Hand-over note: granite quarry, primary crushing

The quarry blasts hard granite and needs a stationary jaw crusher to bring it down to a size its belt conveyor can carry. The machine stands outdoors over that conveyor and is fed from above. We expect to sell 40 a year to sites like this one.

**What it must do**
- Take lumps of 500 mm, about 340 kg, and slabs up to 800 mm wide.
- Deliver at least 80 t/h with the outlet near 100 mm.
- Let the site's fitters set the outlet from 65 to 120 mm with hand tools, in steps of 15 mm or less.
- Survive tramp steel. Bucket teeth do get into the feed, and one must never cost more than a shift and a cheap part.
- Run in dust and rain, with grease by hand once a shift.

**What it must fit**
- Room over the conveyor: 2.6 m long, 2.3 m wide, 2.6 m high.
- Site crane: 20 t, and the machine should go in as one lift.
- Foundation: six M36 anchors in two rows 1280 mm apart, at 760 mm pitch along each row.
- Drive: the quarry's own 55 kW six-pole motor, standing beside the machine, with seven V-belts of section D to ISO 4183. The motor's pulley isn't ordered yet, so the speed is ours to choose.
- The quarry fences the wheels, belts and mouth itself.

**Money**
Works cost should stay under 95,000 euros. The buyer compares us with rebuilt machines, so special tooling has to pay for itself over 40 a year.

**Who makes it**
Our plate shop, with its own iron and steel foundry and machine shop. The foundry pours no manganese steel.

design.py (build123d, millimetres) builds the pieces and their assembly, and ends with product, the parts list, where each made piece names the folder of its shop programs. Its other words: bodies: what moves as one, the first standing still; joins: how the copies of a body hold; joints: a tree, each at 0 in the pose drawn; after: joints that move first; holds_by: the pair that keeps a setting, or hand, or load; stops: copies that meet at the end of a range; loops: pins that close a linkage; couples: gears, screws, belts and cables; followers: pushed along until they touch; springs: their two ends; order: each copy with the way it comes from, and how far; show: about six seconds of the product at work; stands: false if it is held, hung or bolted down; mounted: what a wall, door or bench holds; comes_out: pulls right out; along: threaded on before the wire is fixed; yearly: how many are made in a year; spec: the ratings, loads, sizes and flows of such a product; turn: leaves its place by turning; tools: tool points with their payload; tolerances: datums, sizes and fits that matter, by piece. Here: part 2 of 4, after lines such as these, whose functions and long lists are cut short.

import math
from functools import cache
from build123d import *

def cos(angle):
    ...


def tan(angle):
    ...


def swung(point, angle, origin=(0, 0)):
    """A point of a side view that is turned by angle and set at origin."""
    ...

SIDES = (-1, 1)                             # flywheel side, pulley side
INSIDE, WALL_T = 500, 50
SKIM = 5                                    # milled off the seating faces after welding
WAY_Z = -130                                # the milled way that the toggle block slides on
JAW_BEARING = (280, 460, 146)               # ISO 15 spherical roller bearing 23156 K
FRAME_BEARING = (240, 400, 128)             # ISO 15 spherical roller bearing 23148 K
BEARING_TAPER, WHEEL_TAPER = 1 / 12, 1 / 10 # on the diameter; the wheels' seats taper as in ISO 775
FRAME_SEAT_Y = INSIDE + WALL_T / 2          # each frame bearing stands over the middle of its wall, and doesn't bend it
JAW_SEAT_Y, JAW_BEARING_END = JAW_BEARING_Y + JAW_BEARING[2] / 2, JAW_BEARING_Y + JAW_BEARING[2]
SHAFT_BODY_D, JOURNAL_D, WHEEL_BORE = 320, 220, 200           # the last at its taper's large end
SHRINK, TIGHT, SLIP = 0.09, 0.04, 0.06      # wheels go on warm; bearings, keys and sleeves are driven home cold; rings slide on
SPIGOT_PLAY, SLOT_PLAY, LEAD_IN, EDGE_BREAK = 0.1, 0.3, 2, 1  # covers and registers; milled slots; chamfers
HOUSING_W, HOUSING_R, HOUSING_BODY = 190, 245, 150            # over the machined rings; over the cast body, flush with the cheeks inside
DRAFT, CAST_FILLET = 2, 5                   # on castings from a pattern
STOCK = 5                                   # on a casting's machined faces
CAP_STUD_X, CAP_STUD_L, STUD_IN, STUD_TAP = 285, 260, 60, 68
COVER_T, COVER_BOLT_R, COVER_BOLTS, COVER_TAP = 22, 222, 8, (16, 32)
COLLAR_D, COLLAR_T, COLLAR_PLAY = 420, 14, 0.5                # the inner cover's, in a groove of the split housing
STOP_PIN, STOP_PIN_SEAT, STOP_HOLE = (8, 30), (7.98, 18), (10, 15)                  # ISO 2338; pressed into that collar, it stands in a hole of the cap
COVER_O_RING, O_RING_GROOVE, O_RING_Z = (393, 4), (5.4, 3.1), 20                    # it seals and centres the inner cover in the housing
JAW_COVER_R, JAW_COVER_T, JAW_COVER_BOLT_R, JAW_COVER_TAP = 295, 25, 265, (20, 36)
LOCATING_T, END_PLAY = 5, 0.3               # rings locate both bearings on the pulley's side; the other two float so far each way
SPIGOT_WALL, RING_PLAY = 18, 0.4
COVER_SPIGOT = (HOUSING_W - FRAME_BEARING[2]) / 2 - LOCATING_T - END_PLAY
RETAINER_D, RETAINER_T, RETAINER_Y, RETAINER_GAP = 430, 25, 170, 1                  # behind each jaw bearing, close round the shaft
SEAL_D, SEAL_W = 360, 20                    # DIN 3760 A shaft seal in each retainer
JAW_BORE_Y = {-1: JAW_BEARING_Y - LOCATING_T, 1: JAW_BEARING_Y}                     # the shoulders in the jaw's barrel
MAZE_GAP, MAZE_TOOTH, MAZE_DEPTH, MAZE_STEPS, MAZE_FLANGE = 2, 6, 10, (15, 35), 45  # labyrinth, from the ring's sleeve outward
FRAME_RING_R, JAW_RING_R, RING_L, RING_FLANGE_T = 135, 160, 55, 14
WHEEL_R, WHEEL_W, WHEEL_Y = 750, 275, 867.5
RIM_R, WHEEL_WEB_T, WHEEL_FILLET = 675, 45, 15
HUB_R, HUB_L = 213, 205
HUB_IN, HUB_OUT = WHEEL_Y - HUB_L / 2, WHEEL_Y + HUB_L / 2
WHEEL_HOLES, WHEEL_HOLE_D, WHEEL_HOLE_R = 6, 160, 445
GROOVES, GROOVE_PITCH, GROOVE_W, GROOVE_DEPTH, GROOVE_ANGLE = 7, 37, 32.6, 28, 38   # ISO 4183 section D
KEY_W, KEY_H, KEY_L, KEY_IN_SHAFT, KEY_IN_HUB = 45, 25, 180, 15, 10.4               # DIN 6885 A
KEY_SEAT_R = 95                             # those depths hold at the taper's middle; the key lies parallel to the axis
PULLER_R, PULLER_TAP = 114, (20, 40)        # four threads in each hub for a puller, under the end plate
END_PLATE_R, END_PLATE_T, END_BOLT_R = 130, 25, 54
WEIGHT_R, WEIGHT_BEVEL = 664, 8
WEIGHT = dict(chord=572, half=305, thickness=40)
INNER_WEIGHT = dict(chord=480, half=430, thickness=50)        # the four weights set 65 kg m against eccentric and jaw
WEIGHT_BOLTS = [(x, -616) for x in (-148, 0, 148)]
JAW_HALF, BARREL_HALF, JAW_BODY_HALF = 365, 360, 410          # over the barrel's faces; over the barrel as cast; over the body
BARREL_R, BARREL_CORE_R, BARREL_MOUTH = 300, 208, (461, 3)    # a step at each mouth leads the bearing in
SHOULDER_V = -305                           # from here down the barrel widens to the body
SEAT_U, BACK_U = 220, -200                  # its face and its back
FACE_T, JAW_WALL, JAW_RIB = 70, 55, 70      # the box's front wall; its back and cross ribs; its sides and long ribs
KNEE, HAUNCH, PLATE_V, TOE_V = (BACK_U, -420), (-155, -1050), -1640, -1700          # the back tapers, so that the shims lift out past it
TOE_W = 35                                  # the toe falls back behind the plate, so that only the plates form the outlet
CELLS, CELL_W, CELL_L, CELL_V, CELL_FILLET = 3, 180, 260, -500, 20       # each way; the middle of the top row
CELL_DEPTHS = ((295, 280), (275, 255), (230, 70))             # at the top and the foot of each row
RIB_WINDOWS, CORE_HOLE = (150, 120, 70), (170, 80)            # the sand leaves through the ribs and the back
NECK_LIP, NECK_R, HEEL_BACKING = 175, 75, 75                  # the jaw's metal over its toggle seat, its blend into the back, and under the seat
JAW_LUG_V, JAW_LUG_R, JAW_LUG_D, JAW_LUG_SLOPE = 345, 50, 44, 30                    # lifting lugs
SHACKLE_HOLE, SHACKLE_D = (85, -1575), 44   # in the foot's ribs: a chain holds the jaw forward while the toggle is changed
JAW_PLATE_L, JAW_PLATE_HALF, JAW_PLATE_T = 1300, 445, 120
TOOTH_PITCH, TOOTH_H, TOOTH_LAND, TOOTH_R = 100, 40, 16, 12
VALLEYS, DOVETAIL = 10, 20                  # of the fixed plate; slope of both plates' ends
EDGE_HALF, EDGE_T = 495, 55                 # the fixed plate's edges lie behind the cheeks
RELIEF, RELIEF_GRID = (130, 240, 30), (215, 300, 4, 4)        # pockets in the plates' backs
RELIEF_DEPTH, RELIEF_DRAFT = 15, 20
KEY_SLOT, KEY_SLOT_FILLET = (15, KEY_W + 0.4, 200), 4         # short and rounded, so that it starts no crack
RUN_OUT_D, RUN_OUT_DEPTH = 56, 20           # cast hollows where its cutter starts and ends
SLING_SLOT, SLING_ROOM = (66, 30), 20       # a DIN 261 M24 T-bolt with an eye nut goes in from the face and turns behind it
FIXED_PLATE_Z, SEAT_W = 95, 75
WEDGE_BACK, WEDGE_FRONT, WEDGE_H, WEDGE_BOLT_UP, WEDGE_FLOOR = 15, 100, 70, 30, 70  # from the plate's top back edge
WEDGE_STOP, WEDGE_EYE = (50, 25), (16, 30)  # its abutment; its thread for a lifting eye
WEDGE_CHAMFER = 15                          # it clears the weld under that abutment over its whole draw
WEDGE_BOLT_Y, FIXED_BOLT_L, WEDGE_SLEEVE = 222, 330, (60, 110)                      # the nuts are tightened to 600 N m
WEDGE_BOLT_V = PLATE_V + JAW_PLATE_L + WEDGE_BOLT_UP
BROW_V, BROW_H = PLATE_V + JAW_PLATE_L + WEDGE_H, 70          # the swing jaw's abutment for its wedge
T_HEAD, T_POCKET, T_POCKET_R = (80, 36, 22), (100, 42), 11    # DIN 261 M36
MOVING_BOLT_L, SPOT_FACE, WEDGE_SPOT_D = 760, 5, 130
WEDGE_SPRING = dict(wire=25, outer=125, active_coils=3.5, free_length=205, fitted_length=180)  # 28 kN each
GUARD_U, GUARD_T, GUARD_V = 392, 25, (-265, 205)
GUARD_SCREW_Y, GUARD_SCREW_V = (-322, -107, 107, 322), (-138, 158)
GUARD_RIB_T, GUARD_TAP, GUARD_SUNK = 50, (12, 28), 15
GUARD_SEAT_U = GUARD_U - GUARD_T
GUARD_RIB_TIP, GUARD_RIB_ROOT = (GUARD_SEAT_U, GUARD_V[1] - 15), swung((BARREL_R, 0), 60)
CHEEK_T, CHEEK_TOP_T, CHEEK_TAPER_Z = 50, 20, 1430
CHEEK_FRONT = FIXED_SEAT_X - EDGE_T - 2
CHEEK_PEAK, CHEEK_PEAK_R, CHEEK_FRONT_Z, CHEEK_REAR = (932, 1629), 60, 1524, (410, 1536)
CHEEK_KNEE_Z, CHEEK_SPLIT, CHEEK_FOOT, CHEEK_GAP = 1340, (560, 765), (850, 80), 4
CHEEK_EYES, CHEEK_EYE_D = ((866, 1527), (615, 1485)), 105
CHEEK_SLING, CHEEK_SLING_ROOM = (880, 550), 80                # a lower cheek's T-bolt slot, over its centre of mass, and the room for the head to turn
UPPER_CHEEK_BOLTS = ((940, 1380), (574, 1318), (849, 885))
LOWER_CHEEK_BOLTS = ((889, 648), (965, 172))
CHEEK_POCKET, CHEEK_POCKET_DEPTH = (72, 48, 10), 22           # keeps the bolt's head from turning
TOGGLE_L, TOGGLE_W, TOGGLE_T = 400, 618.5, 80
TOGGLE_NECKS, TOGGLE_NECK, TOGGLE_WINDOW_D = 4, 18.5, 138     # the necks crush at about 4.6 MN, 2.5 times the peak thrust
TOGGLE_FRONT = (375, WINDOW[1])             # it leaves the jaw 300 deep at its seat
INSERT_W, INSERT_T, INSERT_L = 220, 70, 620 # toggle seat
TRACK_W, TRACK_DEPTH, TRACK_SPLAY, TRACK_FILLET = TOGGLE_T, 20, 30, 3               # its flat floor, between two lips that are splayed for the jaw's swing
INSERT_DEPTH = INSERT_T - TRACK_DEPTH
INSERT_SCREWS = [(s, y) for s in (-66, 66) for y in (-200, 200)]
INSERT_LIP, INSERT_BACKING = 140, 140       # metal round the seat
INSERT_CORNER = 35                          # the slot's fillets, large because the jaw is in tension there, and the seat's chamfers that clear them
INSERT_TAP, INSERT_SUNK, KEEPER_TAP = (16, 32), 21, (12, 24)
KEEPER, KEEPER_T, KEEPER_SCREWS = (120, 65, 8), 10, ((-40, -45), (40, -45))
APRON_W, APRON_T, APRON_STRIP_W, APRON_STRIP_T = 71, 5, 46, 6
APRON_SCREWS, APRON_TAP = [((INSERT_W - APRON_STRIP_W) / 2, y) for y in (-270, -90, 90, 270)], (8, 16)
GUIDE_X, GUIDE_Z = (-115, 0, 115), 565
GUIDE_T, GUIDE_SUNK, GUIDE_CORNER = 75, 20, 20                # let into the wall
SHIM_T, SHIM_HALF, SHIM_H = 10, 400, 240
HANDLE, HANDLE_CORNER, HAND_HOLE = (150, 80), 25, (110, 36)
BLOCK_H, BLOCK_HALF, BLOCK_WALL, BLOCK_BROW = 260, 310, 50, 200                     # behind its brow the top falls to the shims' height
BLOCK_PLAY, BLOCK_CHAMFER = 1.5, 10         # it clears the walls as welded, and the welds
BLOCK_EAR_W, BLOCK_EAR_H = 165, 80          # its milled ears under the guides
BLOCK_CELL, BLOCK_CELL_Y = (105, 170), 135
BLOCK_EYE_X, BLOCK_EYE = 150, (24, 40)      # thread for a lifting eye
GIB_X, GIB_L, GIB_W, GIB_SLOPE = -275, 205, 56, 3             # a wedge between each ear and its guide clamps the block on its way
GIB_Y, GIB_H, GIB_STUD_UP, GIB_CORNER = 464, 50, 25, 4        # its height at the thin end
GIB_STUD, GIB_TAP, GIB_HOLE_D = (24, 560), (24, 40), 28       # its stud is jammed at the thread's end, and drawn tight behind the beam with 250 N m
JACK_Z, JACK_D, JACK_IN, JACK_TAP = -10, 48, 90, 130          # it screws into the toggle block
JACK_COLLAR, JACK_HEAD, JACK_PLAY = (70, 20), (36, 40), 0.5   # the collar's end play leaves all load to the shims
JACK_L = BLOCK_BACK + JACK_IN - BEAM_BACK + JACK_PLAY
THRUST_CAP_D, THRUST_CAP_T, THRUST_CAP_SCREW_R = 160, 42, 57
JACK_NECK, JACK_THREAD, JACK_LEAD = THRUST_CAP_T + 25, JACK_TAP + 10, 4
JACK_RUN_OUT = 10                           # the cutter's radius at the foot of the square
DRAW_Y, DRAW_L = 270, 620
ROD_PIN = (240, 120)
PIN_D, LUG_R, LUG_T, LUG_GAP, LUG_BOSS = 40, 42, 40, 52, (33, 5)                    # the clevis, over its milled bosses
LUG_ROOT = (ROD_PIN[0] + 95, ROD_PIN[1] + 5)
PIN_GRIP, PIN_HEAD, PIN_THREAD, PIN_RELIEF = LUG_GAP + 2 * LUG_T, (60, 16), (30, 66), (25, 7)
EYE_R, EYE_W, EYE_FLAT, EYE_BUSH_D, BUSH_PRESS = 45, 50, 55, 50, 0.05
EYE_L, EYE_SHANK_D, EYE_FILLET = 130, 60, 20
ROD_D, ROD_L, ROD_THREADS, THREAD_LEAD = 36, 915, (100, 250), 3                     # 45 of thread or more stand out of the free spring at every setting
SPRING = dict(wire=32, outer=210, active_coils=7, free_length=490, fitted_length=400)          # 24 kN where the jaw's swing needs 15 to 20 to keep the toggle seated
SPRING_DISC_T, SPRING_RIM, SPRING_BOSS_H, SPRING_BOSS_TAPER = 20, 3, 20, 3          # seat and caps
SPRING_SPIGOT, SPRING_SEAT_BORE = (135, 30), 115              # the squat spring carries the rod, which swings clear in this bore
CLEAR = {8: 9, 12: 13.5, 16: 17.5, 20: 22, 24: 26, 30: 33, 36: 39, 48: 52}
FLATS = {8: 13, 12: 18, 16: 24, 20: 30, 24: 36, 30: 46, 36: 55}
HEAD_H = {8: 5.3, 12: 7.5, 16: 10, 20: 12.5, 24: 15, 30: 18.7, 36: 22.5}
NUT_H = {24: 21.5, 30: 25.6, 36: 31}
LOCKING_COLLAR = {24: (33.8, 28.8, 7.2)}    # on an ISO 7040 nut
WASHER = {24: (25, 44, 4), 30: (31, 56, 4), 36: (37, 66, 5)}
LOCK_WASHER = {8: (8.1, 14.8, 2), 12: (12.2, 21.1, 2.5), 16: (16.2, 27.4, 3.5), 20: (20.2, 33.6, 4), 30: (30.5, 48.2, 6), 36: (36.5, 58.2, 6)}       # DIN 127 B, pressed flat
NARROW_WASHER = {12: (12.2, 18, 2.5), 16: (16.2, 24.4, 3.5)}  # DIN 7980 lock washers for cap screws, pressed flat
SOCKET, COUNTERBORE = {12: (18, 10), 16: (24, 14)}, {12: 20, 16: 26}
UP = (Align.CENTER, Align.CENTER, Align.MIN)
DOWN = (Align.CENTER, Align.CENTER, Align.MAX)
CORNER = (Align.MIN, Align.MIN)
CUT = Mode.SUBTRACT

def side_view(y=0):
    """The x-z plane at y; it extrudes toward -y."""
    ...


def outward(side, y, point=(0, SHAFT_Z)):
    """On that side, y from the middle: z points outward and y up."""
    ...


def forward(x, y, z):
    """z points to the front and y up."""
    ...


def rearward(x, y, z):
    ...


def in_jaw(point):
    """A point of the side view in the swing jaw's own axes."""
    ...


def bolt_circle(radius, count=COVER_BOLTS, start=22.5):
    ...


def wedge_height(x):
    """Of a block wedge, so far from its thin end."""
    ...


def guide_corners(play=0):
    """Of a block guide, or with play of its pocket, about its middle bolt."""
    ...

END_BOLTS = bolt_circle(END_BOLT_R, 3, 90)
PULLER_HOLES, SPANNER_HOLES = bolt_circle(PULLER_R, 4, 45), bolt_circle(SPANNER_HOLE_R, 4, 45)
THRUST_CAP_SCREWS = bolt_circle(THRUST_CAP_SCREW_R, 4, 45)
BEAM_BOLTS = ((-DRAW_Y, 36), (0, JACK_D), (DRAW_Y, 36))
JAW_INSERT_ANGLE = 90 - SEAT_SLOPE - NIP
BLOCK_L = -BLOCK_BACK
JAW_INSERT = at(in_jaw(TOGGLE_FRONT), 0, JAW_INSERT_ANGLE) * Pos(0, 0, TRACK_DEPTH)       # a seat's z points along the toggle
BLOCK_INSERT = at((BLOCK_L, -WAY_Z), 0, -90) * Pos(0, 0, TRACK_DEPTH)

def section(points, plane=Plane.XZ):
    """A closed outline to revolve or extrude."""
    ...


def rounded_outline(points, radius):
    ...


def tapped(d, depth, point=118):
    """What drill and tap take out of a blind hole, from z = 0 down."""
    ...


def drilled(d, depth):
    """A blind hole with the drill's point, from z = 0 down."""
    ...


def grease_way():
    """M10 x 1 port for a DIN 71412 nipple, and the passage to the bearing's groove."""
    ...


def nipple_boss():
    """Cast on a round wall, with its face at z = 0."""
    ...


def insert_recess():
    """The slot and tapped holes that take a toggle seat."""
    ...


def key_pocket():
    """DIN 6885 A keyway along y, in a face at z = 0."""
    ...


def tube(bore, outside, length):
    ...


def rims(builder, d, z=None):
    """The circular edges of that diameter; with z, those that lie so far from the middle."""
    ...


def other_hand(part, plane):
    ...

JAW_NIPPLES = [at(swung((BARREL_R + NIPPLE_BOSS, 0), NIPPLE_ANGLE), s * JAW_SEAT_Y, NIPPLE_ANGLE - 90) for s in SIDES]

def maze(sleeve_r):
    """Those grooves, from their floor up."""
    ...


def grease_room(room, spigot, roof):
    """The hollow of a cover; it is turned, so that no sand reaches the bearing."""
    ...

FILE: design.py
def cover(seat_d, spigot, radius, thickness, height, sleeve_r, bolt_r, hole_d):
    """A bearing cover: z = 0 lies on the housing, the labyrinth's grooves are in its face at height."""
    seat, room, bore, roof = (seat_d - SPIGOT_PLAY) / 2, seat_d / 2 - SPIGOT_WALL, sleeve_r + MAZE_GAP, height - thickness
    dome = [(seat_d / 2, thickness), (seat_d / 2, height - LEAD_IN), (seat_d / 2 - LEAD_IN, height)] if roof else []
    with BuildPart() as part:
        revolve(section([(bore, -spigot), (seat - LEAD_IN, -spigot), (seat, LEAD_IN - spigot), (seat, 0), (radius, 0), (radius, thickness - LEAD_IN),
                         (radius - LEAD_IN, thickness), *dome, (bore, height)]), Axis.Z)
        add(grease_room(room, spigot, roof), mode=CUT)
        with Locations((0, 0, height - MAZE_DEPTH)):
            add(maze(sleeve_r), mode=CUT)
        with Locations(*bolt_circle(bolt_r)):
            Cylinder(hole_d / 2, thickness, align=UP, mode=CUT)
    return part.part


JAW_COVER_SPIGOT = JAW_HALF - JAW_BEARING_END - LOCATING_T - END_PLAY
JAW_COVER = dict(seat_d=JAW_BEARING[1], spigot=JAW_COVER_SPIGOT, radius=JAW_COVER_R, thickness=JAW_COVER_T, height=JAW_COVER_T, sleeve_r=JAW_RING_R, bolt_r=JAW_COVER_BOLT_R)
OUTER_COVER_Y = FRAME_SEAT_Y + HOUSING_W / 2
OUTER_COVER = dict(seat_d=FRAME_BEARING[1], spigot=COVER_SPIGOT, radius=HOUSING_R, thickness=COVER_T, height=HUB_IN - RING_FLANGE_T - MAZE_GAP - OUTER_COVER_Y,
                   sleeve_r=FRAME_RING_R, bolt_r=COVER_BOLT_R)
INNER_COVER_R, INNER_COVER_H = (FRAME_BEARING[1] - SPIGOT_PLAY) / 2, RING_L - RING_FLANGE_T - MAZE_GAP - LOCATING_T
INNER_COVER_RIM = [(COLLAR_D / 2 - LEAD_IN, 0), (COLLAR_D / 2, LEAD_IN), (COLLAR_D / 2, COLLAR_T - LEAD_IN), (COLLAR_D / 2 - LEAD_IN, COLLAR_T),
                   (INNER_COVER_R, COLLAR_T), (INNER_COVER_R, INNER_COVER_H - LEAD_IN), (INNER_COVER_R - LEAD_IN, INNER_COVER_H)]
COVER_STOP = Pos(0, COLLAR_D / 2, COLLAR_T / 2) * Rot(-90, 0, 0)


def make_jaw_cover():
    return cover(**JAW_COVER, hole_d=CLEAR[20])


def make_inner_cover():
    """z = 0 faces the bearing. Its collar lies in the groove of saddle and cap: a pin keeps it from turning, and it lifts out with the shaft."""
    bore = FRAME_RING_R + MAZE_GAP
    with BuildPart() as part:
        revolve(section([(bore, 0), *INNER_COVER_RIM, (bore, INNER_COVER_H)]), Axis.Z)
        add(grease_room(FRAME_BEARING[1] / 2 - SPIGOT_WALL, 0, INNER_COVER_H - COVER_T), mode=CUT)
        with Locations((0, 0, INNER_COVER_H - MAZE_DEPTH)):
            add(maze(FRAME_RING_R), mode=CUT)
        with Locations((0, 0, O_RING_Z - O_RING_GROOVE[0] / 2)):
            add(tube(2 * (INNER_COVER_R - O_RING_GROOVE[1]), COLLAR_D, O_RING_GROOVE[0]), mode=CUT)
        with Locations(COVER_STOP):
            add(drilled(*STOP_PIN_SEAT), mode=CUT)
    return part.part


def make_outer_cover():
    """Domed over the adapter sleeve's nut."""
    return cover(**OUTER_COVER, hole_d=CLEAR[16])


def make_locating_ring():
    """One on each side of the pulley's bearing; the flywheel's bearing floats."""
    return tube(FRAME_BEARING[1] - 2 * SPIGOT_WALL, FRAME_BEARING[1] - RING_PLAY, LOCATING_T)


def make_jaw_locating_ring():
    """Between the jaw's bearing on the pulley's side and its cover; the other one floats."""
    return tube(JAW_BEARING[1] - 2 * SPIGOT_WALL, JAW_BEARING[1] - RING_PLAY, LOCATING_T)


RETAINER_R, RETAINER_BORE = (RETAINER_D + SHRINK) / 2, SHAFT_BODY_D / 2 + RETAINER_GAP


def make_grease_retainer():
    """Pressed into a step of its own, clear of the bearing. It carries and backs the seal that shuts the barrel, so that all surplus grease flushes the labyrinth."""
    with BuildPart() as ring:
        add(tube(2 * RETAINER_BORE, 2 * RETAINER_R, RETAINER_T))
        with Locations((0, 0, RETAINER_T)):
            Cylinder(SEAL_D / 2, SEAL_W, align=DOWN, mode=CUT)                      # H8
        chamfer([*rims(ring, 2 * RETAINER_R, 0), *rims(ring, SEAL_D, RETAINER_T)], LEAD_IN)
    return ring.part


def wheel_dish(stock=0):
    """The section of the hollow between hub and rim, on the side toward +z."""
    web, top = WHEEL_WEB_T / 2 + stock, WHEEL_W / 2 + 2 * STOCK
    with BuildSketch(Plane.XZ) as dish:
        Polygon(*[(HUB_R + stock + (HUB_L / 2 - z) * tan(DRAFT), z) for z in (top, web)], *[(RIM_R - stock - (WHEEL_W / 2 - z) * tan(DRAFT), z) for z in (web, top)], align=None)
        fillet(dish.vertices().group_by(Axis.Y)[0], WHEEL_FILLET)
    return dish.sketch


def wheel_body(bore, tread, stock=0):
    """Hub, web and rim between the upper half of a bore's outline, which ends on the hub's face, and that of a tread's, which starts on the rim's."""
    half = [*bore, (WHEEL_HOLE_R, bore[-1][1]), (WHEEL_HOLE_R, tread[0][1]), *tread]
    with BuildPart() as wheel:
        revolve(section([*half, *[(r, -z) for r, z in reversed(half) if z]]), Axis.Z)
        dish = revolve(wheel_dish(stock), Axis.Z, mode=CUT)
        mirror(dish, about=Plane.XY, mode=CUT)
    return wheel.part


WHEEL_MOUTH_R = (WHEEL_BORE - HUB_L * WHEEL_TAPER) / 2        # the taper's small end
WHEEL_SEAT = [(WHEEL_BORE / 2 + LEAD_IN, -HUB_L / 2), *[(WHEEL_MOUTH_R + depth * WHEEL_TAPER / 2, HUB_L / 2 - depth) for depth in (HUB_L - LEAD_IN, LEAD_IN)], (WHEEL_MOUTH_R + LEAD_IN, HUB_L / 2)]
WHEEL_TREAD = [(WHEEL_R - LEAD_IN, WHEEL_W / 2), (WHEEL_R, WHEEL_W / 2 - LEAD_IN)]
GROOVE_ROOT = GROOVE_W / 2 - GROOVE_DEPTH * tan(GROOVE_ANGLE / 2)
GROOVE = [(WHEEL_R, -GROOVE_W / 2), (WHEEL_R, GROOVE_W / 2), (WHEEL_R - GROOVE_DEPTH, GROOVE_ROOT), (WHEEL_R - GROOVE_DEPTH, -GROOVE_ROOT)]


@cache
def make_flywheel():
    """Along z, its outer face toward +z and its keyway toward +y. Drawn 1 along its taper, it is free of the shaft."""
    with BuildPart() as wheel:
        add(wheel_body([(WHEEL_MOUTH_R, HUB_L / 2)], WHEEL_TREAD))
        revolve(section([(0, -HUB_L / 2), *WHEEL_SEAT, (0, HUB_L / 2)]), Axis.Z, mode=CUT)
        with Locations((0, 0, HUB_L / 2)), Locations(*PULLER_HOLES):
            add(tapped(*PULLER_TAP), mode=CUT)
        with PolarLocations(WHEEL_HOLE_R, WHEEL_HOLES):
            Hole(WHEEL_HOLE_D / 2)
        Box(KEY_W, KEY_SEAT_R + KEY_IN_HUB, HUB_L, align=(Align.CENTER, Align.MIN, Align.CENTER), mode=CUT)
        with Locations(*WEIGHT_BOLTS):
            Hole(CLEAR[30] / 2)
    return wheel.part


def make_pulley():
    with BuildPart() as pulley:
        add(make_flywheel())
        with BuildSketch(Plane.XZ):
            with GridLocations(0, GROOVE_PITCH, 1, GROOVES):
                Polygon(*GROOVE, align=None)
        revolve(axis=Axis.Z, mode=CUT)
    return pulley.part


def make_end_plate():
    with BuildPart() as plate:
        Cylinder(END_PLATE_R, END_PLATE_T, align=UP)
        chamfer(plate.edges().group_by(Axis.Z)[-1], LEAD_IN)
        with Locations(*END_BOLTS):
            Cylinder(CLEAR[20] / 2, END_PLATE_T, align=UP, mode=CUT)
    return plate.part


def weight_segment(chord, half, thickness):
    """A segment about the wheel's axis; z = 0 lies on the web, and is bevelled to clear the fillet under the rim."""
    with BuildPart() as weight:
        Cylinder(WEIGHT_R, thickness, align=UP)
        chamfer(rims(weight, 2 * WEIGHT_R, 0), WEIGHT_BEVEL)
        with Locations((0, -chord)):
            Box(2 * half, WEIGHT_R, thickness, align=(Align.CENTER, Align.MAX, Align.MIN), mode=Mode.INTERSECT)
        with Locations(*WEIGHT_BOLTS):
            Hole(CLEAR[30] / 2)
    return weight.part


def make_counterweight():
    return weight_segment(**WEIGHT)


def make_inner_counterweight():
    """Behind the web, on the same three bolts."""
    return weight_segment(**INNER_WEIGHT)


# ================================================================ jaws and chamber
def jaw_cell(points):
    """One cored cell of the swing jaw."""
    with BuildPart() as cell:
        extrude(section(points), CELL_W / 2, both=True)
        fillet(cell.edges(), CELL_FILLET)
    return cell.part


def by_seat(across, along):
    """A point of the swing jaw, given from its toggle seat."""
    return swung((across, along), JAW_INSERT_ANGLE, in_jaw(TOGGLE_FRONT))


CELL_ROWS = [CELL_V - k * (CELL_L + JAW_WALL) for k in range(CELLS)]
CELL_Y = [(k - (CELLS - 1) / 2) * (CELL_W + JAW_RIB) for k in range(CELLS)]
# The face that takes the jaw plate and its wedge, from the dovetail up to the brow
PLATE_BED = [(SEAT_U + SEAT_W, PLATE_V + SEAT_W * tan(DOVETAIL)), (SEAT_U, PLATE_V), (SEAT_U, BROW_V), (GUARD_SEAT_U, BROW_V)]


def beside_head():
    """The jaw's head is narrower than its body by this, and passes between the frame's housings."""
    with BuildPart() as room:
        with BuildSketch(Plane.YZ):
            Polygon((BARREL_HALF, SHOULDER_V), (INSIDE, SHOULDER_V + BARREL_HALF - INSIDE), (INSIDE, JAW_LUG_V), (BARREL_HALF, JAW_LUG_V), align=None)
            mirror(about=Plane.YZ)
        extrude(amount=GUARD_U, both=True)
    return room.part


def swing_jaw_casting():
    """A closed, ribbed box under the barrel, whose centre is the origin; x is u and z is v."""
    cell_u, backing, brow_top = SEAT_U - FACE_T, -INSERT_DEPTH - INSERT_BACKING, BROW_V + BROW_H
    neck = by_seat(NECK_LIP, 0)
    with BuildPart() as jaw:
        with BuildSketch(side_view()) as profile:
            Polygon(*PLATE_BED, (GUARD_SEAT_U, brow_top), (BACK_U, brow_top), KNEE, HAUNCH, neck,
                    by_seat(-INSERT_LIP, 0), by_seat(-INSERT_LIP, -INSERT_DEPTH - HEEL_BACKING), (SEAT_U, TOE_V), (SEAT_U + TOE_W, TOE_V), align=None)
            Circle(BARREL_R)
            fillet(profile.vertices().sort_by_distance((*neck, 0))[0], NECK_R)
            fillet([profile.vertices().sort_by_distance((*p, 0))[0] for p in ((BACK_U, BROW_V), (SEAT_U, brow_top))], CELL_FILLET)
            fillet([profile.vertices().sort_by_distance((*p, 0))[0] for p in (KNEE, HAUNCH)], BARREL_R)
        extrude(amount=JAW_BODY_HALF, both=True)
        add(beside_head(), mode=CUT)
        Cylinder(JAW_COVER_R, 2 * JAW_HALF, rotation=(90, 0, 0))
        # cells between the ribs; those under the foot are open
        cells = [[(cell_u, v + CELL_L / 2), (cell_u - top, v + CELL_L / 2), (cell_u - foot, v - CELL_L / 2), (cell_u, v - CELL_L / 2)] for v, (top, foot) in zip(CELL_ROWS, CELL_DEPTHS)]
        across = (cell_u - by_seat(0, backing)[0]) / cos(JAW_INSERT_ANGLE)
        cells.append([by_seat(across, backing), by_seat(-2 * INSERT_LIP, backing), (cell_u, TOE_V - 4 * CELL_FILLET)])
        for points in cells:
            with Locations(*[(0, y, 0) for y in CELL_Y]):
                add(jaw_cell(points), mode=CUT)
        with BuildSketch(side_view()):
            for v, depths, d in zip(CELL_ROWS, CELL_DEPTHS, RIB_WINDOWS):
                with Locations((cell_u - sum(depths) / 4, v)):
                    Circle(d / 2)
            with Locations(SHACKLE_HOLE):
                Circle(SHACKLE_D / 2)
        extrude(amount=JAW_BODY_HALF, both=True, mode=CUT)
        fillet([edge for d in (*RIB_WINDOWS, SHACKLE_D) for edge in rims(jaw, d)], 2 * CAST_FILLET)
        with BuildSketch(Plane.YZ.offset(cell_u - CELL_FILLET)):
            with Locations(*[(y, v) for y in CELL_Y for v in CELL_ROWS[:-1]]):
                SlotOverall(*CORE_HOLE, rotation=90)
        extrude(amount=BACK_U - cell_u, mode=CUT)
        # ribs that carry the guard; the outer two run on into lifting lugs
        with BuildSketch(*[side_view(y) for y in GUARD_SCREW_Y]):
            Polygon((0, brow_top), (GUARD_SEAT_U, brow_top), GUARD_RIB_TIP, GUARD_RIB_ROOT, align=None)
        with BuildSketch(side_view(GUARD_SCREW_Y[0]), side_view(GUARD_SCREW_Y[-1])):
            Polygon((0, 0), GUARD_RIB_TIP, swung((0, JAW_LUG_R), -JAW_LUG_SLOPE, (0, JAW_LUG_V)), (-JAW_LUG_R, JAW_LUG_V), (-JAW_LUG_R, 0), align=None)
            with Locations((0, JAW_LUG_V)):
                Circle(JAW_LUG_R)
                Circle(JAW_LUG_D / 2, mode=CUT)
        extrude(amount=GUARD_RIB_T / 2, both=True)
        fillet([edge for edge in rims(jaw, 2 * BARREL_R) if abs(edge.arc_center.Y) < BARREL_HALF - 1], 2 * CAST_FILLET)
        # clevis for the tension rod
        with BuildSketch(*[side_view(s * (LUG_GAP + LUG_T) / 2) for s in SIDES]):
            SlotCenterPoint(in_jaw(LUG_ROOT), in_jaw(ROD_PIN), 2 * LUG_R)
        extrude(amount=LUG_T / 2 - LUG_BOSS[1], both=True)
        with Locations(*[outward(s, LUG_GAP / 2, in_jaw(ROD_PIN)) for s in SIDES]):
            Cylinder(LUG_BOSS[0], LUG_T, align=UP)
        with Locations(*JAW_NIPPLES):
            add(nipple_boss())
        Cylinder(BARREL_CORE_R, 2 * JAW_HALF, rotation=(90, 0, 0), mode=CUT)
    return jaw.part


def make_swing_jaw():
    with BuildPart() as jaw:
        add(swing_jaw_casting())
        # barrel: bearing seats H7, cover screws and grease ways
        with Locations(*[outward(s, JAW_BORE_Y[s], (0, 0)) for s in SIDES]):
            Cylinder(JAW_BEARING[1] / 2, JAW_HALF, align=UP, mode=CUT)
        with Locations(*[outward(s, JAW_HALF, (0, 0)) for s in SIDES]):
            Cylinder(RETAINER_D / 2, JAW_HALF - RETAINER_Y, align=DOWN, mode=CUT)
            Cylinder(BARREL_MOUTH[0] / 2, BARREL_MOUTH[1], align=DOWN, mode=CUT)
            with Locations(*bolt_circle(JAW_COVER_BOLT_R)):
                add(tapped(*JAW_COVER_TAP), mode=CUT)
        with Locations(*JAW_NIPPLES):
            add(grease_way(), mode=CUT)
        # the plate's key, wedge bolts, guard screws, toggle seat and rod pin
        with Locations(forward(SEAT_U, 0, PLATE_V + JAW_PLATE_L / 2)):
            add(key_pocket(), mode=CUT)
        with Locations(*[forward(BACK_U, s * WEDGE_BOLT_Y, WEDGE_BOLT_V) for s in SIDES]):
            Cylinder(CLEAR[36] / 2, SEAT_U - BACK_U, align=UP, mode=CUT)
            Cylinder(WEDGE_SPOT_D / 2, 2 * SPOT_FACE, mode=CUT)
        with Locations(*[forward(GUARD_SEAT_U, y, v) for y in GUARD_SCREW_Y for v in GUARD_SCREW_V]):
            add(tapped(*GUARD_TAP), mode=CUT)
        with Locations(JAW_INSERT):
            add(insert_recess(), mode=CUT)
        with Locations(outward(1, 0, in_jaw(ROD_PIN))):
            Cylinder(PIN_D / 2, PIN_GRIP, mode=CUT)
    return jaw.part


def plate_teeth(valleys, edges):
    """The section of a jaw plate, whose back is x = 0."""
    root, flank = JAW_PLATE_T - TOOTH_H, (TOOTH_PITCH - TOOTH_LAND) / 2
    with BuildSketch() as teeth:
        Rectangle(JAW_PLATE_T, 2 * JAW_PLATE_HALF, align=(Align.MIN, Align.CENTER))
        with GridLocations(0, TOOTH_PITCH, 1, valleys):
            Polygon((root, -TOOTH_LAND / 2), (JAW_PLATE_T, -flank), (JAW_PLATE_T, flank), (root, TOOTH_LAND / 2), align=None, mode=CUT)
        fillet([v for v in teeth.vertices() if v.X > 1 and abs(v.Y) < JAW_PLATE_HALF - TOOTH_LAND], TOOTH_R)
        if edges:
            Rectangle(EDGE_T, 2 * EDGE_HALF, align=(Align.MIN, Align.CENTER))
            fillet([v for v in teeth.vertices() if abs(v.X - EDGE_T) < 1 and abs(v.Y) < EDGE_HALF - 1], TOOTH_R / 2)
    return teeth.sketch


def plate_pocket(outline, depth, draft, radius):
    """A cast pocket in a jaw plate's back, rounded at its floor."""
    with BuildPart() as pocket:
        extrude(outline, depth, taper=draft)
        fillet(pocket.edges().group_by(Axis.Z)[-1], radius)
    return pocket.part


def jaw_plate_casting(valleys, edges):
    """Its teeth run along z. Both ends are dovetailed alike, so it can be turned when worn."""
    rise, (across, along, columns, rows) = JAW_PLATE_T * tan(DOVETAIL), RELIEF_GRID
    with BuildSketch() as relief:
        RectangleRounded(*RELIEF)
    with BuildSketch() as run_out:
        Circle(RUN_OUT_D / 2)
    with BuildPart() as plate:
        extrude(plate_teeth(valleys, edges), JAW_PLATE_L)
        extrude(section([(0, 0), (2 * JAW_PLATE_T, 2 * rise), (2 * JAW_PLATE_T, JAW_PLATE_L - 2 * rise), (0, JAW_PLATE_L)]), INSIDE, both=True, mode=Mode.INTERSECT)
        with Locations(forward(0, 0, JAW_PLATE_L / 2)):
            with GridLocations(0, KEY_SLOT[2], 1, 2):
                add(plate_pocket(run_out.sketch, RUN_OUT_DEPTH, 0, 2 * CAST_FILLET), mode=CUT)
            with GridLocations(*RELIEF_GRID):
                add(plate_pocket(relief.sketch, RELIEF_DEPTH, RELIEF_DRAFT, 2 * CAST_FILLET), mode=CUT)
            with GridLocations((columns - 1) * across, (rows - 1) * along, 2, 2):
                add(plate_pocket(relief.sketch, SLING_ROOM, RELIEF_DRAFT, 2 * CAST_FILLET), mode=CUT)
        with BuildSketch(Plane.YZ):         # cored in two valleys, so that it is slung while it is still seated
            with Locations((0, JAW_PLATE_L / 2)), GridLocations((valleys - 3) * TOOTH_PITCH, (rows - 1) * along, 2, 2):
                SlotOverall(*SLING_SLOT, rotation=90)
        extrude(amount=JAW_PLATE_T, mode=CUT)
    return plate.part


def jaw_plate(valleys, edges):
    with BuildPart() as plate:
        add(jaw_plate_casting(valleys, edges))
        with BuildSketch(Plane.XY.offset(JAW_PLATE_L / 2)):   # for the key that centres it
            RectangleRounded(2 * KEY_SLOT[0], KEY_SLOT[1], KEY_SLOT_FILLET)
        extrude(amount=KEY_SLOT[2] / 2, both=True, mode=CUT)
    return plate.part


FIXED_TEETH, MOVING_TEETH = dict(valleys=VALLEYS, edges=True), dict(valleys=VALLEYS - 1, edges=False)


def make_fixed_jaw_plate():
    return jaw_plate(**FIXED_TEETH)


def make_moving_jaw_plate():
    """Its teeth face the fixed plate's valleys."""
    return jaw_plate(**MOVING_TEETH)


def make_clamping_wedge():
    """The origin is the top back edge of the jaw plate that it holds."""
    with BuildPart() as wedge:
        extrude(section([(WEDGE_BACK, -WEDGE_BACK * tan(DOVETAIL)), (WEDGE_FRONT, -WEDGE_FRONT * tan(DOVETAIL)), (WEDGE_FRONT, WEDGE_H), (WEDGE_BACK, WEDGE_H)]), JAW_PLATE_HALF, both=True)
        chamfer(wedge.edges().filter_by(Axis.Y).group_by(Axis.Z)[-1].sort_by(Axis.X)[0], WEDGE_CHAMFER)
        with BuildSketch(Plane.YZ.offset(WEDGE_FLOOR)):
            with Locations(*[(s * WEDGE_BOLT_Y, WEDGE_BOLT_UP) for s in SIDES]):
                RectangleRounded(*T_POCKET, T_POCKET_R)
        extrude(amount=WEDGE_FRONT, mode=CUT)
        with Locations(*[forward(0, s * WEDGE_BOLT_Y, WEDGE_BOLT_UP) for s in SIDES]):
            Cylinder(CLEAR[36] / 2, WEDGE_FRONT, align=UP, mode=CUT)
        with Locations(forward(WEDGE_FRONT, 0, WEDGE_BOLT_UP)):
            add(tapped(*WEDGE_EYE), mode=CUT)
    return wedge.part


def make_wedge_sleeve():
    """It gives the bolt length to stretch, and brings its nuts out to the spanner."""
    with BuildPart() as sleeve:
        add(tube(CLEAR[36], *WEDGE_SLEEVE))
        chamfer(rims(sleeve, WEDGE_SLEEVE[0]), EDGE_BREAK)
    return sleeve.part


def coil(spring):
    return tube(spring["outer"] - 2 * spring["wire"], spring["outer"], spring["fitted_length"])


def make_wedge_spring():
    return coil(WEDGE_SPRING)


def spring_cap(spring):
    """z = 0 lies on the spring, which its boss centres."""
    disc, boss, bore = spring["outer"] / 2 + SPRING_RIM, spring["outer"] / 2 - spring["wire"] - 1, WASHER[36][0] / 2
    with BuildPart() as cap:
        revolve(section([(bore, -SPRING_BOSS_H), (boss - SPRING_BOSS_TAPER, -SPRING_BOSS_H), (boss, 0), (disc, 0), (disc, SPRING_DISC_T), (bore, SPRING_DISC_T)]), Axis.Z)
        chamfer(rims(cap, 2 * disc, SPRING_DISC_T), LEAD_IN)
    return cap.part


def make_wedge_spring_cap():
    return spring_cap(WEDGE_SPRING)


def make_jaw_guard():
    with BuildPart() as guard:
        with BuildSketch():
            with Locations((0, GUARD_V[0])):
                Rectangle(2 * JAW_PLATE_HALF, GUARD_V[1] - GUARD_V[0], align=(Align.CENTER, Align.MIN))
        extrude(amount=GUARD_T)
        with Locations(*[(y, v, GUARD_T) for y in GUARD_SCREW_Y for v in GUARD_SCREW_V]):
            CounterBoreHole(CLEAR[12] / 2, COUNTERBORE[12] / 2, GUARD_SUNK)
    return guard.part


def cheek_bolt_hole():
    """From the wall's face inward along +z."""
    with BuildPart() as hole:
        Cylinder(CLEAR[30] / 2 + 1, CHEEK_T, align=UP)
        with BuildSketch(Plane.XY.offset(CHEEK_T - CHEEK_POCKET_DEPTH)):
            RectangleRounded(*CHEEK_POCKET)
        extrude(amount=CHEEK_POCKET_DEPTH)
    return hole.part


def make_near_upper_cheek():
    """y = 0 lies on the side wall. It thins toward its top, so that rock finds no ledge."""
    low = CHEEK_SPLIT[1] + CHEEK_GAP
    with BuildPart() as cheek:
        with BuildSketch(side_view(CHEEK_T)) as outline:
            Polygon((CHEEK_FRONT, low), (CHEEK_FRONT, CHEEK_FRONT_Z), CHEEK_PEAK, CHEEK_REAR, (CHEEK_REAR[0], CHEEK_KNEE_Z), (CHEEK_SPLIT[0], low), align=None)
            fillet(outline.vertices().sort_by(Axis.Y)[-1], CHEEK_PEAK_R)
            with Locations(*CHEEK_EYES):
                Circle(CHEEK_EYE_D / 2, mode=CUT)
        extrude(amount=CHEEK_T)
        extrude(section([(CHEEK_T, CHEEK_TAPER_Z), (CHEEK_T, CHEEK_PEAK[1]), (CHEEK_TOP_T, CHEEK_PEAK[1])], Plane.YZ), CHEEK_FRONT, mode=CUT)
        with Locations(*[outward(1, 0, p) for p in UPPER_CHEEK_BOLTS]):
            add(cheek_bolt_hole(), mode=CUT)
    return cheek.part

def make_near_lower_cheek():
    """It is slung by the jaw plates' T-bolt, whose head turns in a hollow of its back, and stands on its rest."""
    with BuildPart() as cheek:
        extrude(section([(CHEEK_FRONT, CHEEK_FOOT[1]), (CHEEK_FRONT, CHEEK_SPLIT[1]), CHEEK_SPLIT, CHEEK_FOOT], side_view(CHEEK_T)), CHEEK_T)
        with Locations(*[outward(1, 0, p) for p in LOWER_CHEEK_BOLTS]):
            add(cheek_bolt_hole(), mode=CUT)
        with Locations(outward(1, 0, CHEEK_SLING)):
            Cylinder(CHEEK_SLING_ROOM / 2, SLING_ROOM, align=UP, mode=CUT)
        fillet(cheek.edges(Select.LAST).filter_by(GeomType.CIRCLE).sort_by(Axis.Y)[-1], CAST_FILLET)
        with BuildSketch(Plane(outward(1, 0, CHEEK_SLING))):
            SlotOverall(*SLING_SLOT, rotation=90)
        extrude(amount=CHEEK_T, mode=CUT)
    return cheek.part


def make_far_upper_cheek():
    return other_hand(make_near_upper_cheek(), Plane.XZ)


def make_far_lower_cheek():
    return other_hand(make_near_lower_cheek(), Plane.XZ)


# ================================================================ toggle, setting and return
def toggle_section():
    """Both ends are arcs of one circle, so that they roll on the flat seats without sliding, and run dry."""
    with BuildSketch(side_view()) as profile:
        Circle(TOGGLE_L / 2)
        Rectangle(2 * TOGGLE_L, TOGGLE_T, mode=Mode.INTERSECT)
        chamfer([v for v in profile.vertices() if abs(v.Y) > 1], LEAD_IN)
    return profile.sketch


TOGGLE_WINDOWS = [(0, (k - TOGGLE_NECKS / 2) * (TOGGLE_WINDOW_D + TOGGLE_NECK)) for k in range(TOGGLE_NECKS + 1)]


def make_toggle_plate():
    """A straight strut along x. The necks between its bored windows break on tramp steel; a sling goes through the windows."""
    with BuildPart() as toggle:
        extrude(toggle_section(), TOGGLE_W / 2, both=True)
        with Locations(*TOGGLE_WINDOWS):
            Hole(TOGGLE_WINDOW_D / 2)
    return toggle.part


def seat_track():
    """The section of a toggle seat's groove."""
    half = [(TRACK_W / 2, -TRACK_DEPTH), (TRACK_W / 2 + 2 * TRACK_DEPTH * tan(TRACK_SPLAY), TRACK_DEPTH)]
    with BuildSketch(side_view()) as track:
        Polygon(*half, *[(-x, z) for x, z in reversed(half)], align=None)
        fillet(track.vertices().group_by(Axis.Y)[0], TRACK_FILLET)
    return track.sketch


def make_toggle_seat():
    """z = 0 is the top of its lips; the toggle comes from +z. One lip is tapped for the apron."""
    with BuildPart() as seat:
        with BuildSketch(side_view()) as profile:
            Rectangle(INSERT_W, INSERT_T, align=(Align.CENTER, Align.MAX))
            chamfer(profile.vertices().group_by(Axis.Y)[0], INSERT_CORNER)
        extrude(amount=INSERT_L / 2, both=True)
        extrude(seat_track(), INSERT_L / 2, both=True, mode=CUT)
        with Locations(*APRON_SCREWS):
            add(tapped(*APRON_TAP), mode=CUT)
        with Locations(*INSERT_SCREWS):
            CounterBoreHole(CLEAR[16] / 2, COUNTERBORE[16] / 2, INSERT_SUNK)
        with Locations(*[outward(s, INSERT_L / 2, p) for s in SIDES for p in KEEPER_SCREWS]):
            add(tapped(*KEEPER_TAP), mode=CUT)
    return seat.part


def make_toggle_keeper():
    """It closes the end of a seat's groove."""
    with BuildPart() as keeper:
        with BuildSketch():
            RectangleRounded(*KEEPER, align=(Align.CENTER, Align.MAX))
            with Locations(*KEEPER_SCREWS):
                Circle(CLEAR[12] / 2, mode=CUT)
        extrude(amount=KEEPER_T)
    return keeper.part


def lip_strip(width, thickness):
    """It lies along the outer edge of a toggle seat's lip."""
    with BuildPart() as strip:
        with BuildSketch():
            with Locations((INSERT_W / 2, 0)):
                Rectangle(width, INSERT_L, align=(Align.MAX, Align.CENTER))
            with Locations(*APRON_SCREWS):
                Circle(CLEAR[8] / 2, mode=CUT)
        extrude(amount=thickness)
    return strip.part


def make_toggle_apron():
    """Its rubber edge lies on the toggle, and keeps grit out of the jaw's seat, which opens upward."""
    return lip_strip(APRON_W, APRON_T)


def make_apron_strip():
    return lip_strip(APRON_STRIP_W, APRON_STRIP_T)


BLOCK_OUTLINE = [(0, 0), (BLOCK_L, 0), (BLOCK_L, BLOCK_H), (BLOCK_L - BLOCK_BROW, BLOCK_H), (0, SHIM_H)]


def block_cells():
    """Cored from below, between the bosses of the jacking screw and the draw studs."""
    with BuildPart() as cells:
        with Locations(*[(BLOCK_WALL + BLOCK_CELL[0] / 2, s * BLOCK_CELL_Y) for s in SIDES]):
            Box(*BLOCK_CELL, 2 * (SHIM_H - BLOCK_WALL))
        fillet(cells.edges(), CELL_FILLET)
    return cells.part


def toggle_block_casting():
    """The origin is the middle of its lower back edge."""
    with BuildPart() as block:
        extrude(section(BLOCK_OUTLINE), INSIDE - BLOCK_PLAY, both=True)
        with BuildSketch(Plane.YZ):
            with Locations(*[(s * INSIDE, BLOCK_EAR_H + SKIM) for s in SIDES]):
                RectangleRounded(2 * (INSIDE - BLOCK_HALF), BLOCK_H, CELL_FILLET, align=(Align.CENTER, Align.MIN))
        extrude(amount=BLOCK_L, mode=CUT)
        add(block_cells(), mode=CUT)
    return block.part


def make_toggle_block():
    """Its ears slide under the guides, and are wedged down."""
    with BuildPart() as block:
        add(toggle_block_casting())
        flanks = [edge for edge in block.edges() if abs(edge.center().Y) > INSIDE - 2 * BLOCK_PLAY]
        chamfer([edge for edge in flanks if min(edge.center().X, edge.center().Z) < 1], BLOCK_CHAMFER)
        with Locations(*[(0, s * INSIDE, BLOCK_EAR_H) for s in SIDES]):
            Box(2 * BLOCK_L, 2 * BLOCK_EAR_W, BLOCK_H, align=UP, mode=CUT)
        with Locations(BLOCK_INSERT):
            add(insert_recess(), mode=CUT)
        with Locations(*[rearward(0, s * DRAW_Y, JACK_Z - WAY_Z) for s in SIDES]):
            add(tapped(36, STUD_TAP), mode=CUT)
        with Locations(rearward(0, 0, JACK_Z - WAY_Z)):
            add(tapped(JACK_D, JACK_TAP), mode=CUT)
        with Locations((BLOCK_EYE_X, 0, BLOCK_H)):
            add(tapped(*BLOCK_EYE), mode=CUT)
    return block.part


def make_block_guide():
    with BuildPart() as guide:
        with BuildSketch():
            add(rounded_outline(guide_corners(), GUIDE_CORNER))
            with Locations(*[(x, 0) for x in GUIDE_X]):
                Circle(CLEAR[30] / 2, mode=CUT)
        extrude(amount=GUIDE_T)
    return guide.part


def make_block_wedge():
    """x = 0 is its thin rear end, which takes the stud; y = 0 lies on the block's ear."""
    with BuildPart() as wedge:
        extrude(rounded_outline([(0, 0), (GIB_L, 0), *[(x, wedge_height(x)) for x in (GIB_L, 0)]], GIB_CORNER), GIB_W)
        with Locations(rearward(0, GIB_STUD_UP, GIB_W / 2)):
            add(tapped(*GIB_TAP), mode=CUT)
    return wedge.part


def make_shim():
    """It drops over the draw studs and the jacking screw, and has two handles."""
    with BuildPart() as shim:
        with BuildSketch():
            Rectangle(2 * SHIM_HALF, SHIM_H, align=(Align.CENTER, Align.MIN))
            with Locations(*[(s * DRAW_Y / 2, SHIM_H) for s in SIDES]):
                RectangleRounded(HANDLE[0], 2 * HANDLE[1], HANDLE_CORNER)
                with Locations((0, HANDLE[1] / 2)):
                    SlotOverall(*HAND_HOLE, mode=CUT)
            for across, d in BEAM_BOLTS:
                SlotCenterPoint((across, 0), (across, JACK_Z - WAY_Z), CLEAR[d], mode=CUT)
        extrude(amount=SHIM_T)
    return shim.part


JACK_R, JACK_TOP = JACK_D / 2, JACK_NECK + JACK_HEAD[1]
JACK_PROFILE = [(JACK_R - JACK_LEAD, -JACK_L), (JACK_R, JACK_LEAD - JACK_L), (JACK_R, 0), (JACK_COLLAR[0] / 2, 0), (JACK_COLLAR[0] / 2, JACK_COLLAR[1]), (JACK_R, JACK_COLLAR[1]),
                (JACK_R, JACK_TOP - LEAD_IN), (JACK_R - LEAD_IN, JACK_TOP)]


def make_jacking_screw():
    """z = 0 is the collar's inner face; the far end is threaded M48, the near one squared for a spanner."""
    with BuildPart() as screw:
        revolve(section([(0, -JACK_L), *JACK_PROFILE, (0, JACK_TOP)]), Axis.Z)
        for plane in (Plane.XZ, Plane.YZ):
            with BuildSketch(plane):
                with Locations((0, JACK_TOP)), GridLocations(JACK_HEAD[0] + 2 * JACK_RUN_OUT, 0, 2, 1):
                    SlotCenterToCenter(2 * JACK_HEAD[1], 2 * JACK_RUN_OUT, rotation=90)
            extrude(amount=JACK_R, both=True, mode=CUT)
    return screw.part


def make_thrust_cap():
    """It shuts the jacking screw's collar in against the beam."""
    with BuildPart() as cap:
        add(tube(JACK_D + RING_PLAY, THRUST_CAP_D, THRUST_CAP_T))
        chamfer(rims(cap, THRUST_CAP_D), LEAD_IN)
        Cylinder(JACK_COLLAR[0] / 2 + 1, JACK_COLLAR[1] + 2 * JACK_PLAY, align=UP, mode=CUT)
        with Locations(*THRUST_CAP_SCREWS):
            Cylinder(CLEAR[16] / 2, THRUST_CAP_T, align=UP, mode=CUT)
    return cap.part


def rod_eye_blank():
    """A turned ball end."""
    shank = EYE_SHANK_D / 2
    with BuildPart() as eye:
        with BuildSketch(Plane.XZ) as outline:
            Circle(EYE_R)
            Rectangle(EYE_SHANK_D, EYE_L, align=(Align.CENTER, Align.MIN))
            split(bisect_by=Plane.YZ)
            fillet(outline.vertices().sort_by_distance((shank, shank, 0))[0], EYE_FILLET)
            chamfer(outline.vertices().sort_by_distance((shank, EYE_L, 0))[0], LEAD_IN)
        revolve(axis=Axis.Z)
    return eye.part


def make_rod_eye():
    """The pin lies along y; the rod screws in from +z."""
    with BuildPart() as eye:
        add(rod_eye_blank())
        with Locations(*[outward(s, EYE_W / 2, (0, 0)) for s in SIDES]):
            Box(2 * EYE_R, 2 * EYE_FLAT, EYE_R, align=UP, mode=CUT)
        Cylinder(EYE_BUSH_D / 2, EYE_W, rotation=(90, 0, 0), mode=CUT)              # H7
        with Locations((0, 0, EYE_L)):
            add(tapped(ROD_D, STUD_TAP, point=180), mode=CUT)
    return eye.part


def make_rod_pin():
    """A shoulder pin: its nuts tighten on the shoulder, so they can't draw the clevis shut."""
    r, head, screw, relief = (PIN_D - SPIGOT_PLAY) / 2, PIN_HEAD[0] / 2, PIN_THREAD[0] / 2, PIN_RELIEF[0] / 2
    neck, end = -PIN_GRIP - PIN_RELIEF[1], -PIN_GRIP - PIN_THREAD[1]
    with BuildPart() as pin:
        revolve(section([(0, PIN_HEAD[1]), (head - LEAD_IN, PIN_HEAD[1]), (head, PIN_HEAD[1] - LEAD_IN), (head, 0), (r, 0), (r, EDGE_BREAK - PIN_GRIP), (r - EDGE_BREAK, -PIN_GRIP),
                         (relief, -PIN_GRIP), (relief, neck), (screw, neck), (screw, end + THREAD_LEAD), (screw - THREAD_LEAD, end), (0, end)]), Axis.Z)
        with Locations(*[outward(s, FLATS[30] / 2, (0, 0)) for s in SIDES]):        # spanner flats
            Box(PIN_HEAD[0], 2 * PIN_HEAD[1], head, align=UP, mode=CUT)
    return pin.part


def make_tension_rod():
    """Threaded M36 at both ends."""
    with BuildPart() as rod:
        Cylinder(ROD_D / 2, ROD_L, align=UP)
        chamfer(rims(rod, ROD_D), THREAD_LEAD)
    return rod.part


def make_spring_seat():
    """The spring stands on z = 0; the spigot is pressed into the bracket."""
    disc, boss, bore = SPRING["outer"] / 2 + SPRING_RIM, SPRING["outer"] / 2 - SPRING["wire"] - 1, SPRING_SEAT_BORE / 2
    spigot, low = (SPRING_SPIGOT[0] + SHRINK) / 2, -SPRING_DISC_T - SPRING_SPIGOT[1]
    with BuildPart() as seat:
        revolve(section([(bore, low), (spigot, low), (spigot, -SPRING_DISC_T), (disc, -SPRING_DISC_T), (disc, 0), (boss, 0),
                         (boss - SPRING_BOSS_TAPER, SPRING_BOSS_H), (bore, SPRING_BOSS_H)]), Axis.Z)
        chamfer([*rims(seat, 2 * spigot, -low), *rims(seat, 2 * disc, SPRING_DISC_T)], LEAD_IN)
    return seat.part


def make_spring_cap():
    return spring_cap(SPRING)


def make_return_spring():
    return coil(SPRING)


# ================================================================ bought parts
def hexagon(flats, height):
    corner = flats / 2 / cos(30)
    bevel = (corner - flats / 2) * 0.8
    with BuildPart() as part:
        with BuildSketch():
            RegularPolygon(corner, 6)
        extrude(amount=height)
        revolve(section([(0, 0), (flats / 2 - 0.1, 0), (corner + 0.1, bevel), (corner + 0.1, height - bevel), (flats / 2 - 0.1, height), (0, height)]), Axis.Z, mode=Mode.INTERSECT)
    return part.part


@cache
def make_bolt(d, length):
    with BuildPart() as bolt:
        add(hexagon(FLATS[d], HEAD_H[d]))
        Cylinder(d / 2, length, align=DOWN)
    return bolt.part


@cache
def make_cap_screw(d, length):
    with BuildPart() as screw:
        Cylinder(SOCKET[d][0] / 2, d, align=UP)
        Cylinder(d / 2, length, align=DOWN)
        with BuildSketch(Plane.XY.offset(d)):
            RegularPolygon(SOCKET[d][1] / 2, 6, major_radius=False)
        extrude(amount=-0.55 * d, mode=CUT)
    return screw.part


@cache
def make_nut(d):
    with BuildPart() as nut:
        add(hexagon(FLATS[d], NUT_H[d]))
        Cylinder(d / 2, NUT_H[d], align=UP, mode=CUT)
    return nut.part


def make_locking_nut(d):
    foot, top, height = LOCKING_COLLAR[d]
    with BuildPart() as nut:
        add(make_nut(d))
        with Locations((0, 0, NUT_H[d])):
            Cone(foot / 2, top / 2, height, align=UP)
            Cylinder(d / 2, height, align=UP, mode=CUT)
    return nut.part


@cache
def make_washer(d):
    return tube(*WASHER[d])


@cache
def make_lock_washer(d, narrow=False):
    bore, outside, thickness = (NARROW_WASHER if narrow else LOCK_WASHER)[d]
    with BuildPart() as washer:
        add(tube(bore, outside, thickness))
        Box(outside, thickness / 2, thickness, align=(Align.MIN, Align.CENTER, Align.MIN), mode=CUT)
    return washer.part


def make_stud(d, length):
    with BuildPart() as stud:
        Cylinder(d / 2, length, align=DOWN)
    return stud.part


def make_t_bolt(length):
    with BuildPart() as bolt:
        Box(*T_HEAD, align=UP)
        Cylinder(36 / 2, length, align=DOWN)
    return bolt.part


def make_eye_bush():
    with BuildPart() as bush:
        add(tube(PIN_D, EYE_BUSH_D + BUSH_PRESS, EYE_W))
        chamfer(bush.edges().filter_by(GeomType.CIRCLE), 0.8)
    return bush.part


def make_stop_pin():
    with BuildPart() as pin:
        Cylinder(STOP_PIN[0] / 2, STOP_PIN[1], align=UP)
        chamfer(pin.edges().filter_by(GeomType.CIRCLE), 0.8)
    return pin.part


def make_cover_o_ring():
    bore, cord = COVER_O_RING
    with BuildPart() as ring:
        Torus((bore + cord) / 2, cord / 2)
    return ring.part


def make_shaft_seal():
    """z = 0 is its back; the lip faces the grease, and is drawn a little into the shaft."""
    r, rim, skin = SHAFT_BODY_D / 2, (SEAL_D + SHRINK) / 2, 3
    with BuildPart() as seal:
        revolve(section([(r + skin, 0), (rim - 1, 0), (rim, skin), (rim, SEAL_W), (rim - skin, SEAL_W), (rim - skin, skin), (r + 2 * skin, skin),
                         (r + 2 * skin, SEAL_W - skin), (r + 2, SEAL_W - skin), (r - 0.3, SEAL_W - 2 * skin)]), Axis.Z)
    return seal.part


def make_key():
    with BuildPart() as key:
        with BuildSketch():
            SlotOverall(KEY_L, KEY_W, rotation=90)
        extrude(amount=KEY_H)
    return key.part


def race_radius(bore, outside):
    """Of the outer ring's spherical raceway."""
    return (bore + 0.8 * (outside - bore)) / 2


def make_bearing_inner(bore, outside, width, corner):
    """The inner ring with the room of its two rows of rollers; its taper bore is widest at z = 0."""
    r, taper = bore / 2, BEARING_TAPER
    wide, shoulder = r + width * taper / 2, r + 0.15 * (outside - bore)
    with BuildPart() as ring:
        with BuildSketch(Plane.XZ):
            with Locations((0, width / 2)):
                with Locations((shoulder, 0)), GridLocations(0, width / 2, 1, 2):
                    Rectangle(outside / 2, width / 2 - 12, align=(Align.MIN, Align.CENTER))
                Circle(race_radius(bore, outside) - 0.05, mode=Mode.INTERSECT)
            Polygon((wide - corner * taper / 2, corner), (wide + corner, 0), (shoulder, 0), (shoulder, width), (r + corner, width), (r + corner * taper / 2, width - corner), align=None)
        revolve(axis=Axis.Z)
    return ring.part


def make_bearing_outer(bore, outside, width):
    """The outer ring, with its W33 grease groove and three holes."""
    with BuildPart() as ring:
        with BuildSketch(Plane.XZ) as profile:
            Rectangle(outside / 2, width, align=CORNER)
            chamfer(profile.vertices().group_by(Axis.X)[-1], 4)
            with Locations((0, width / 2)):
                Circle(race_radius(bore, outside), mode=CUT)
            with Locations((outside / 2, width / 2)):
                Rectangle(6, 16, mode=CUT)
        revolve(axis=Axis.Z)
        with Locations((0, 0, width / 2)), PolarLocations(outside / 2, 3, 30):
            Cylinder(4.5, outside - bore, rotation=(0, 90, 0), mode=CUT)
    return ring.part
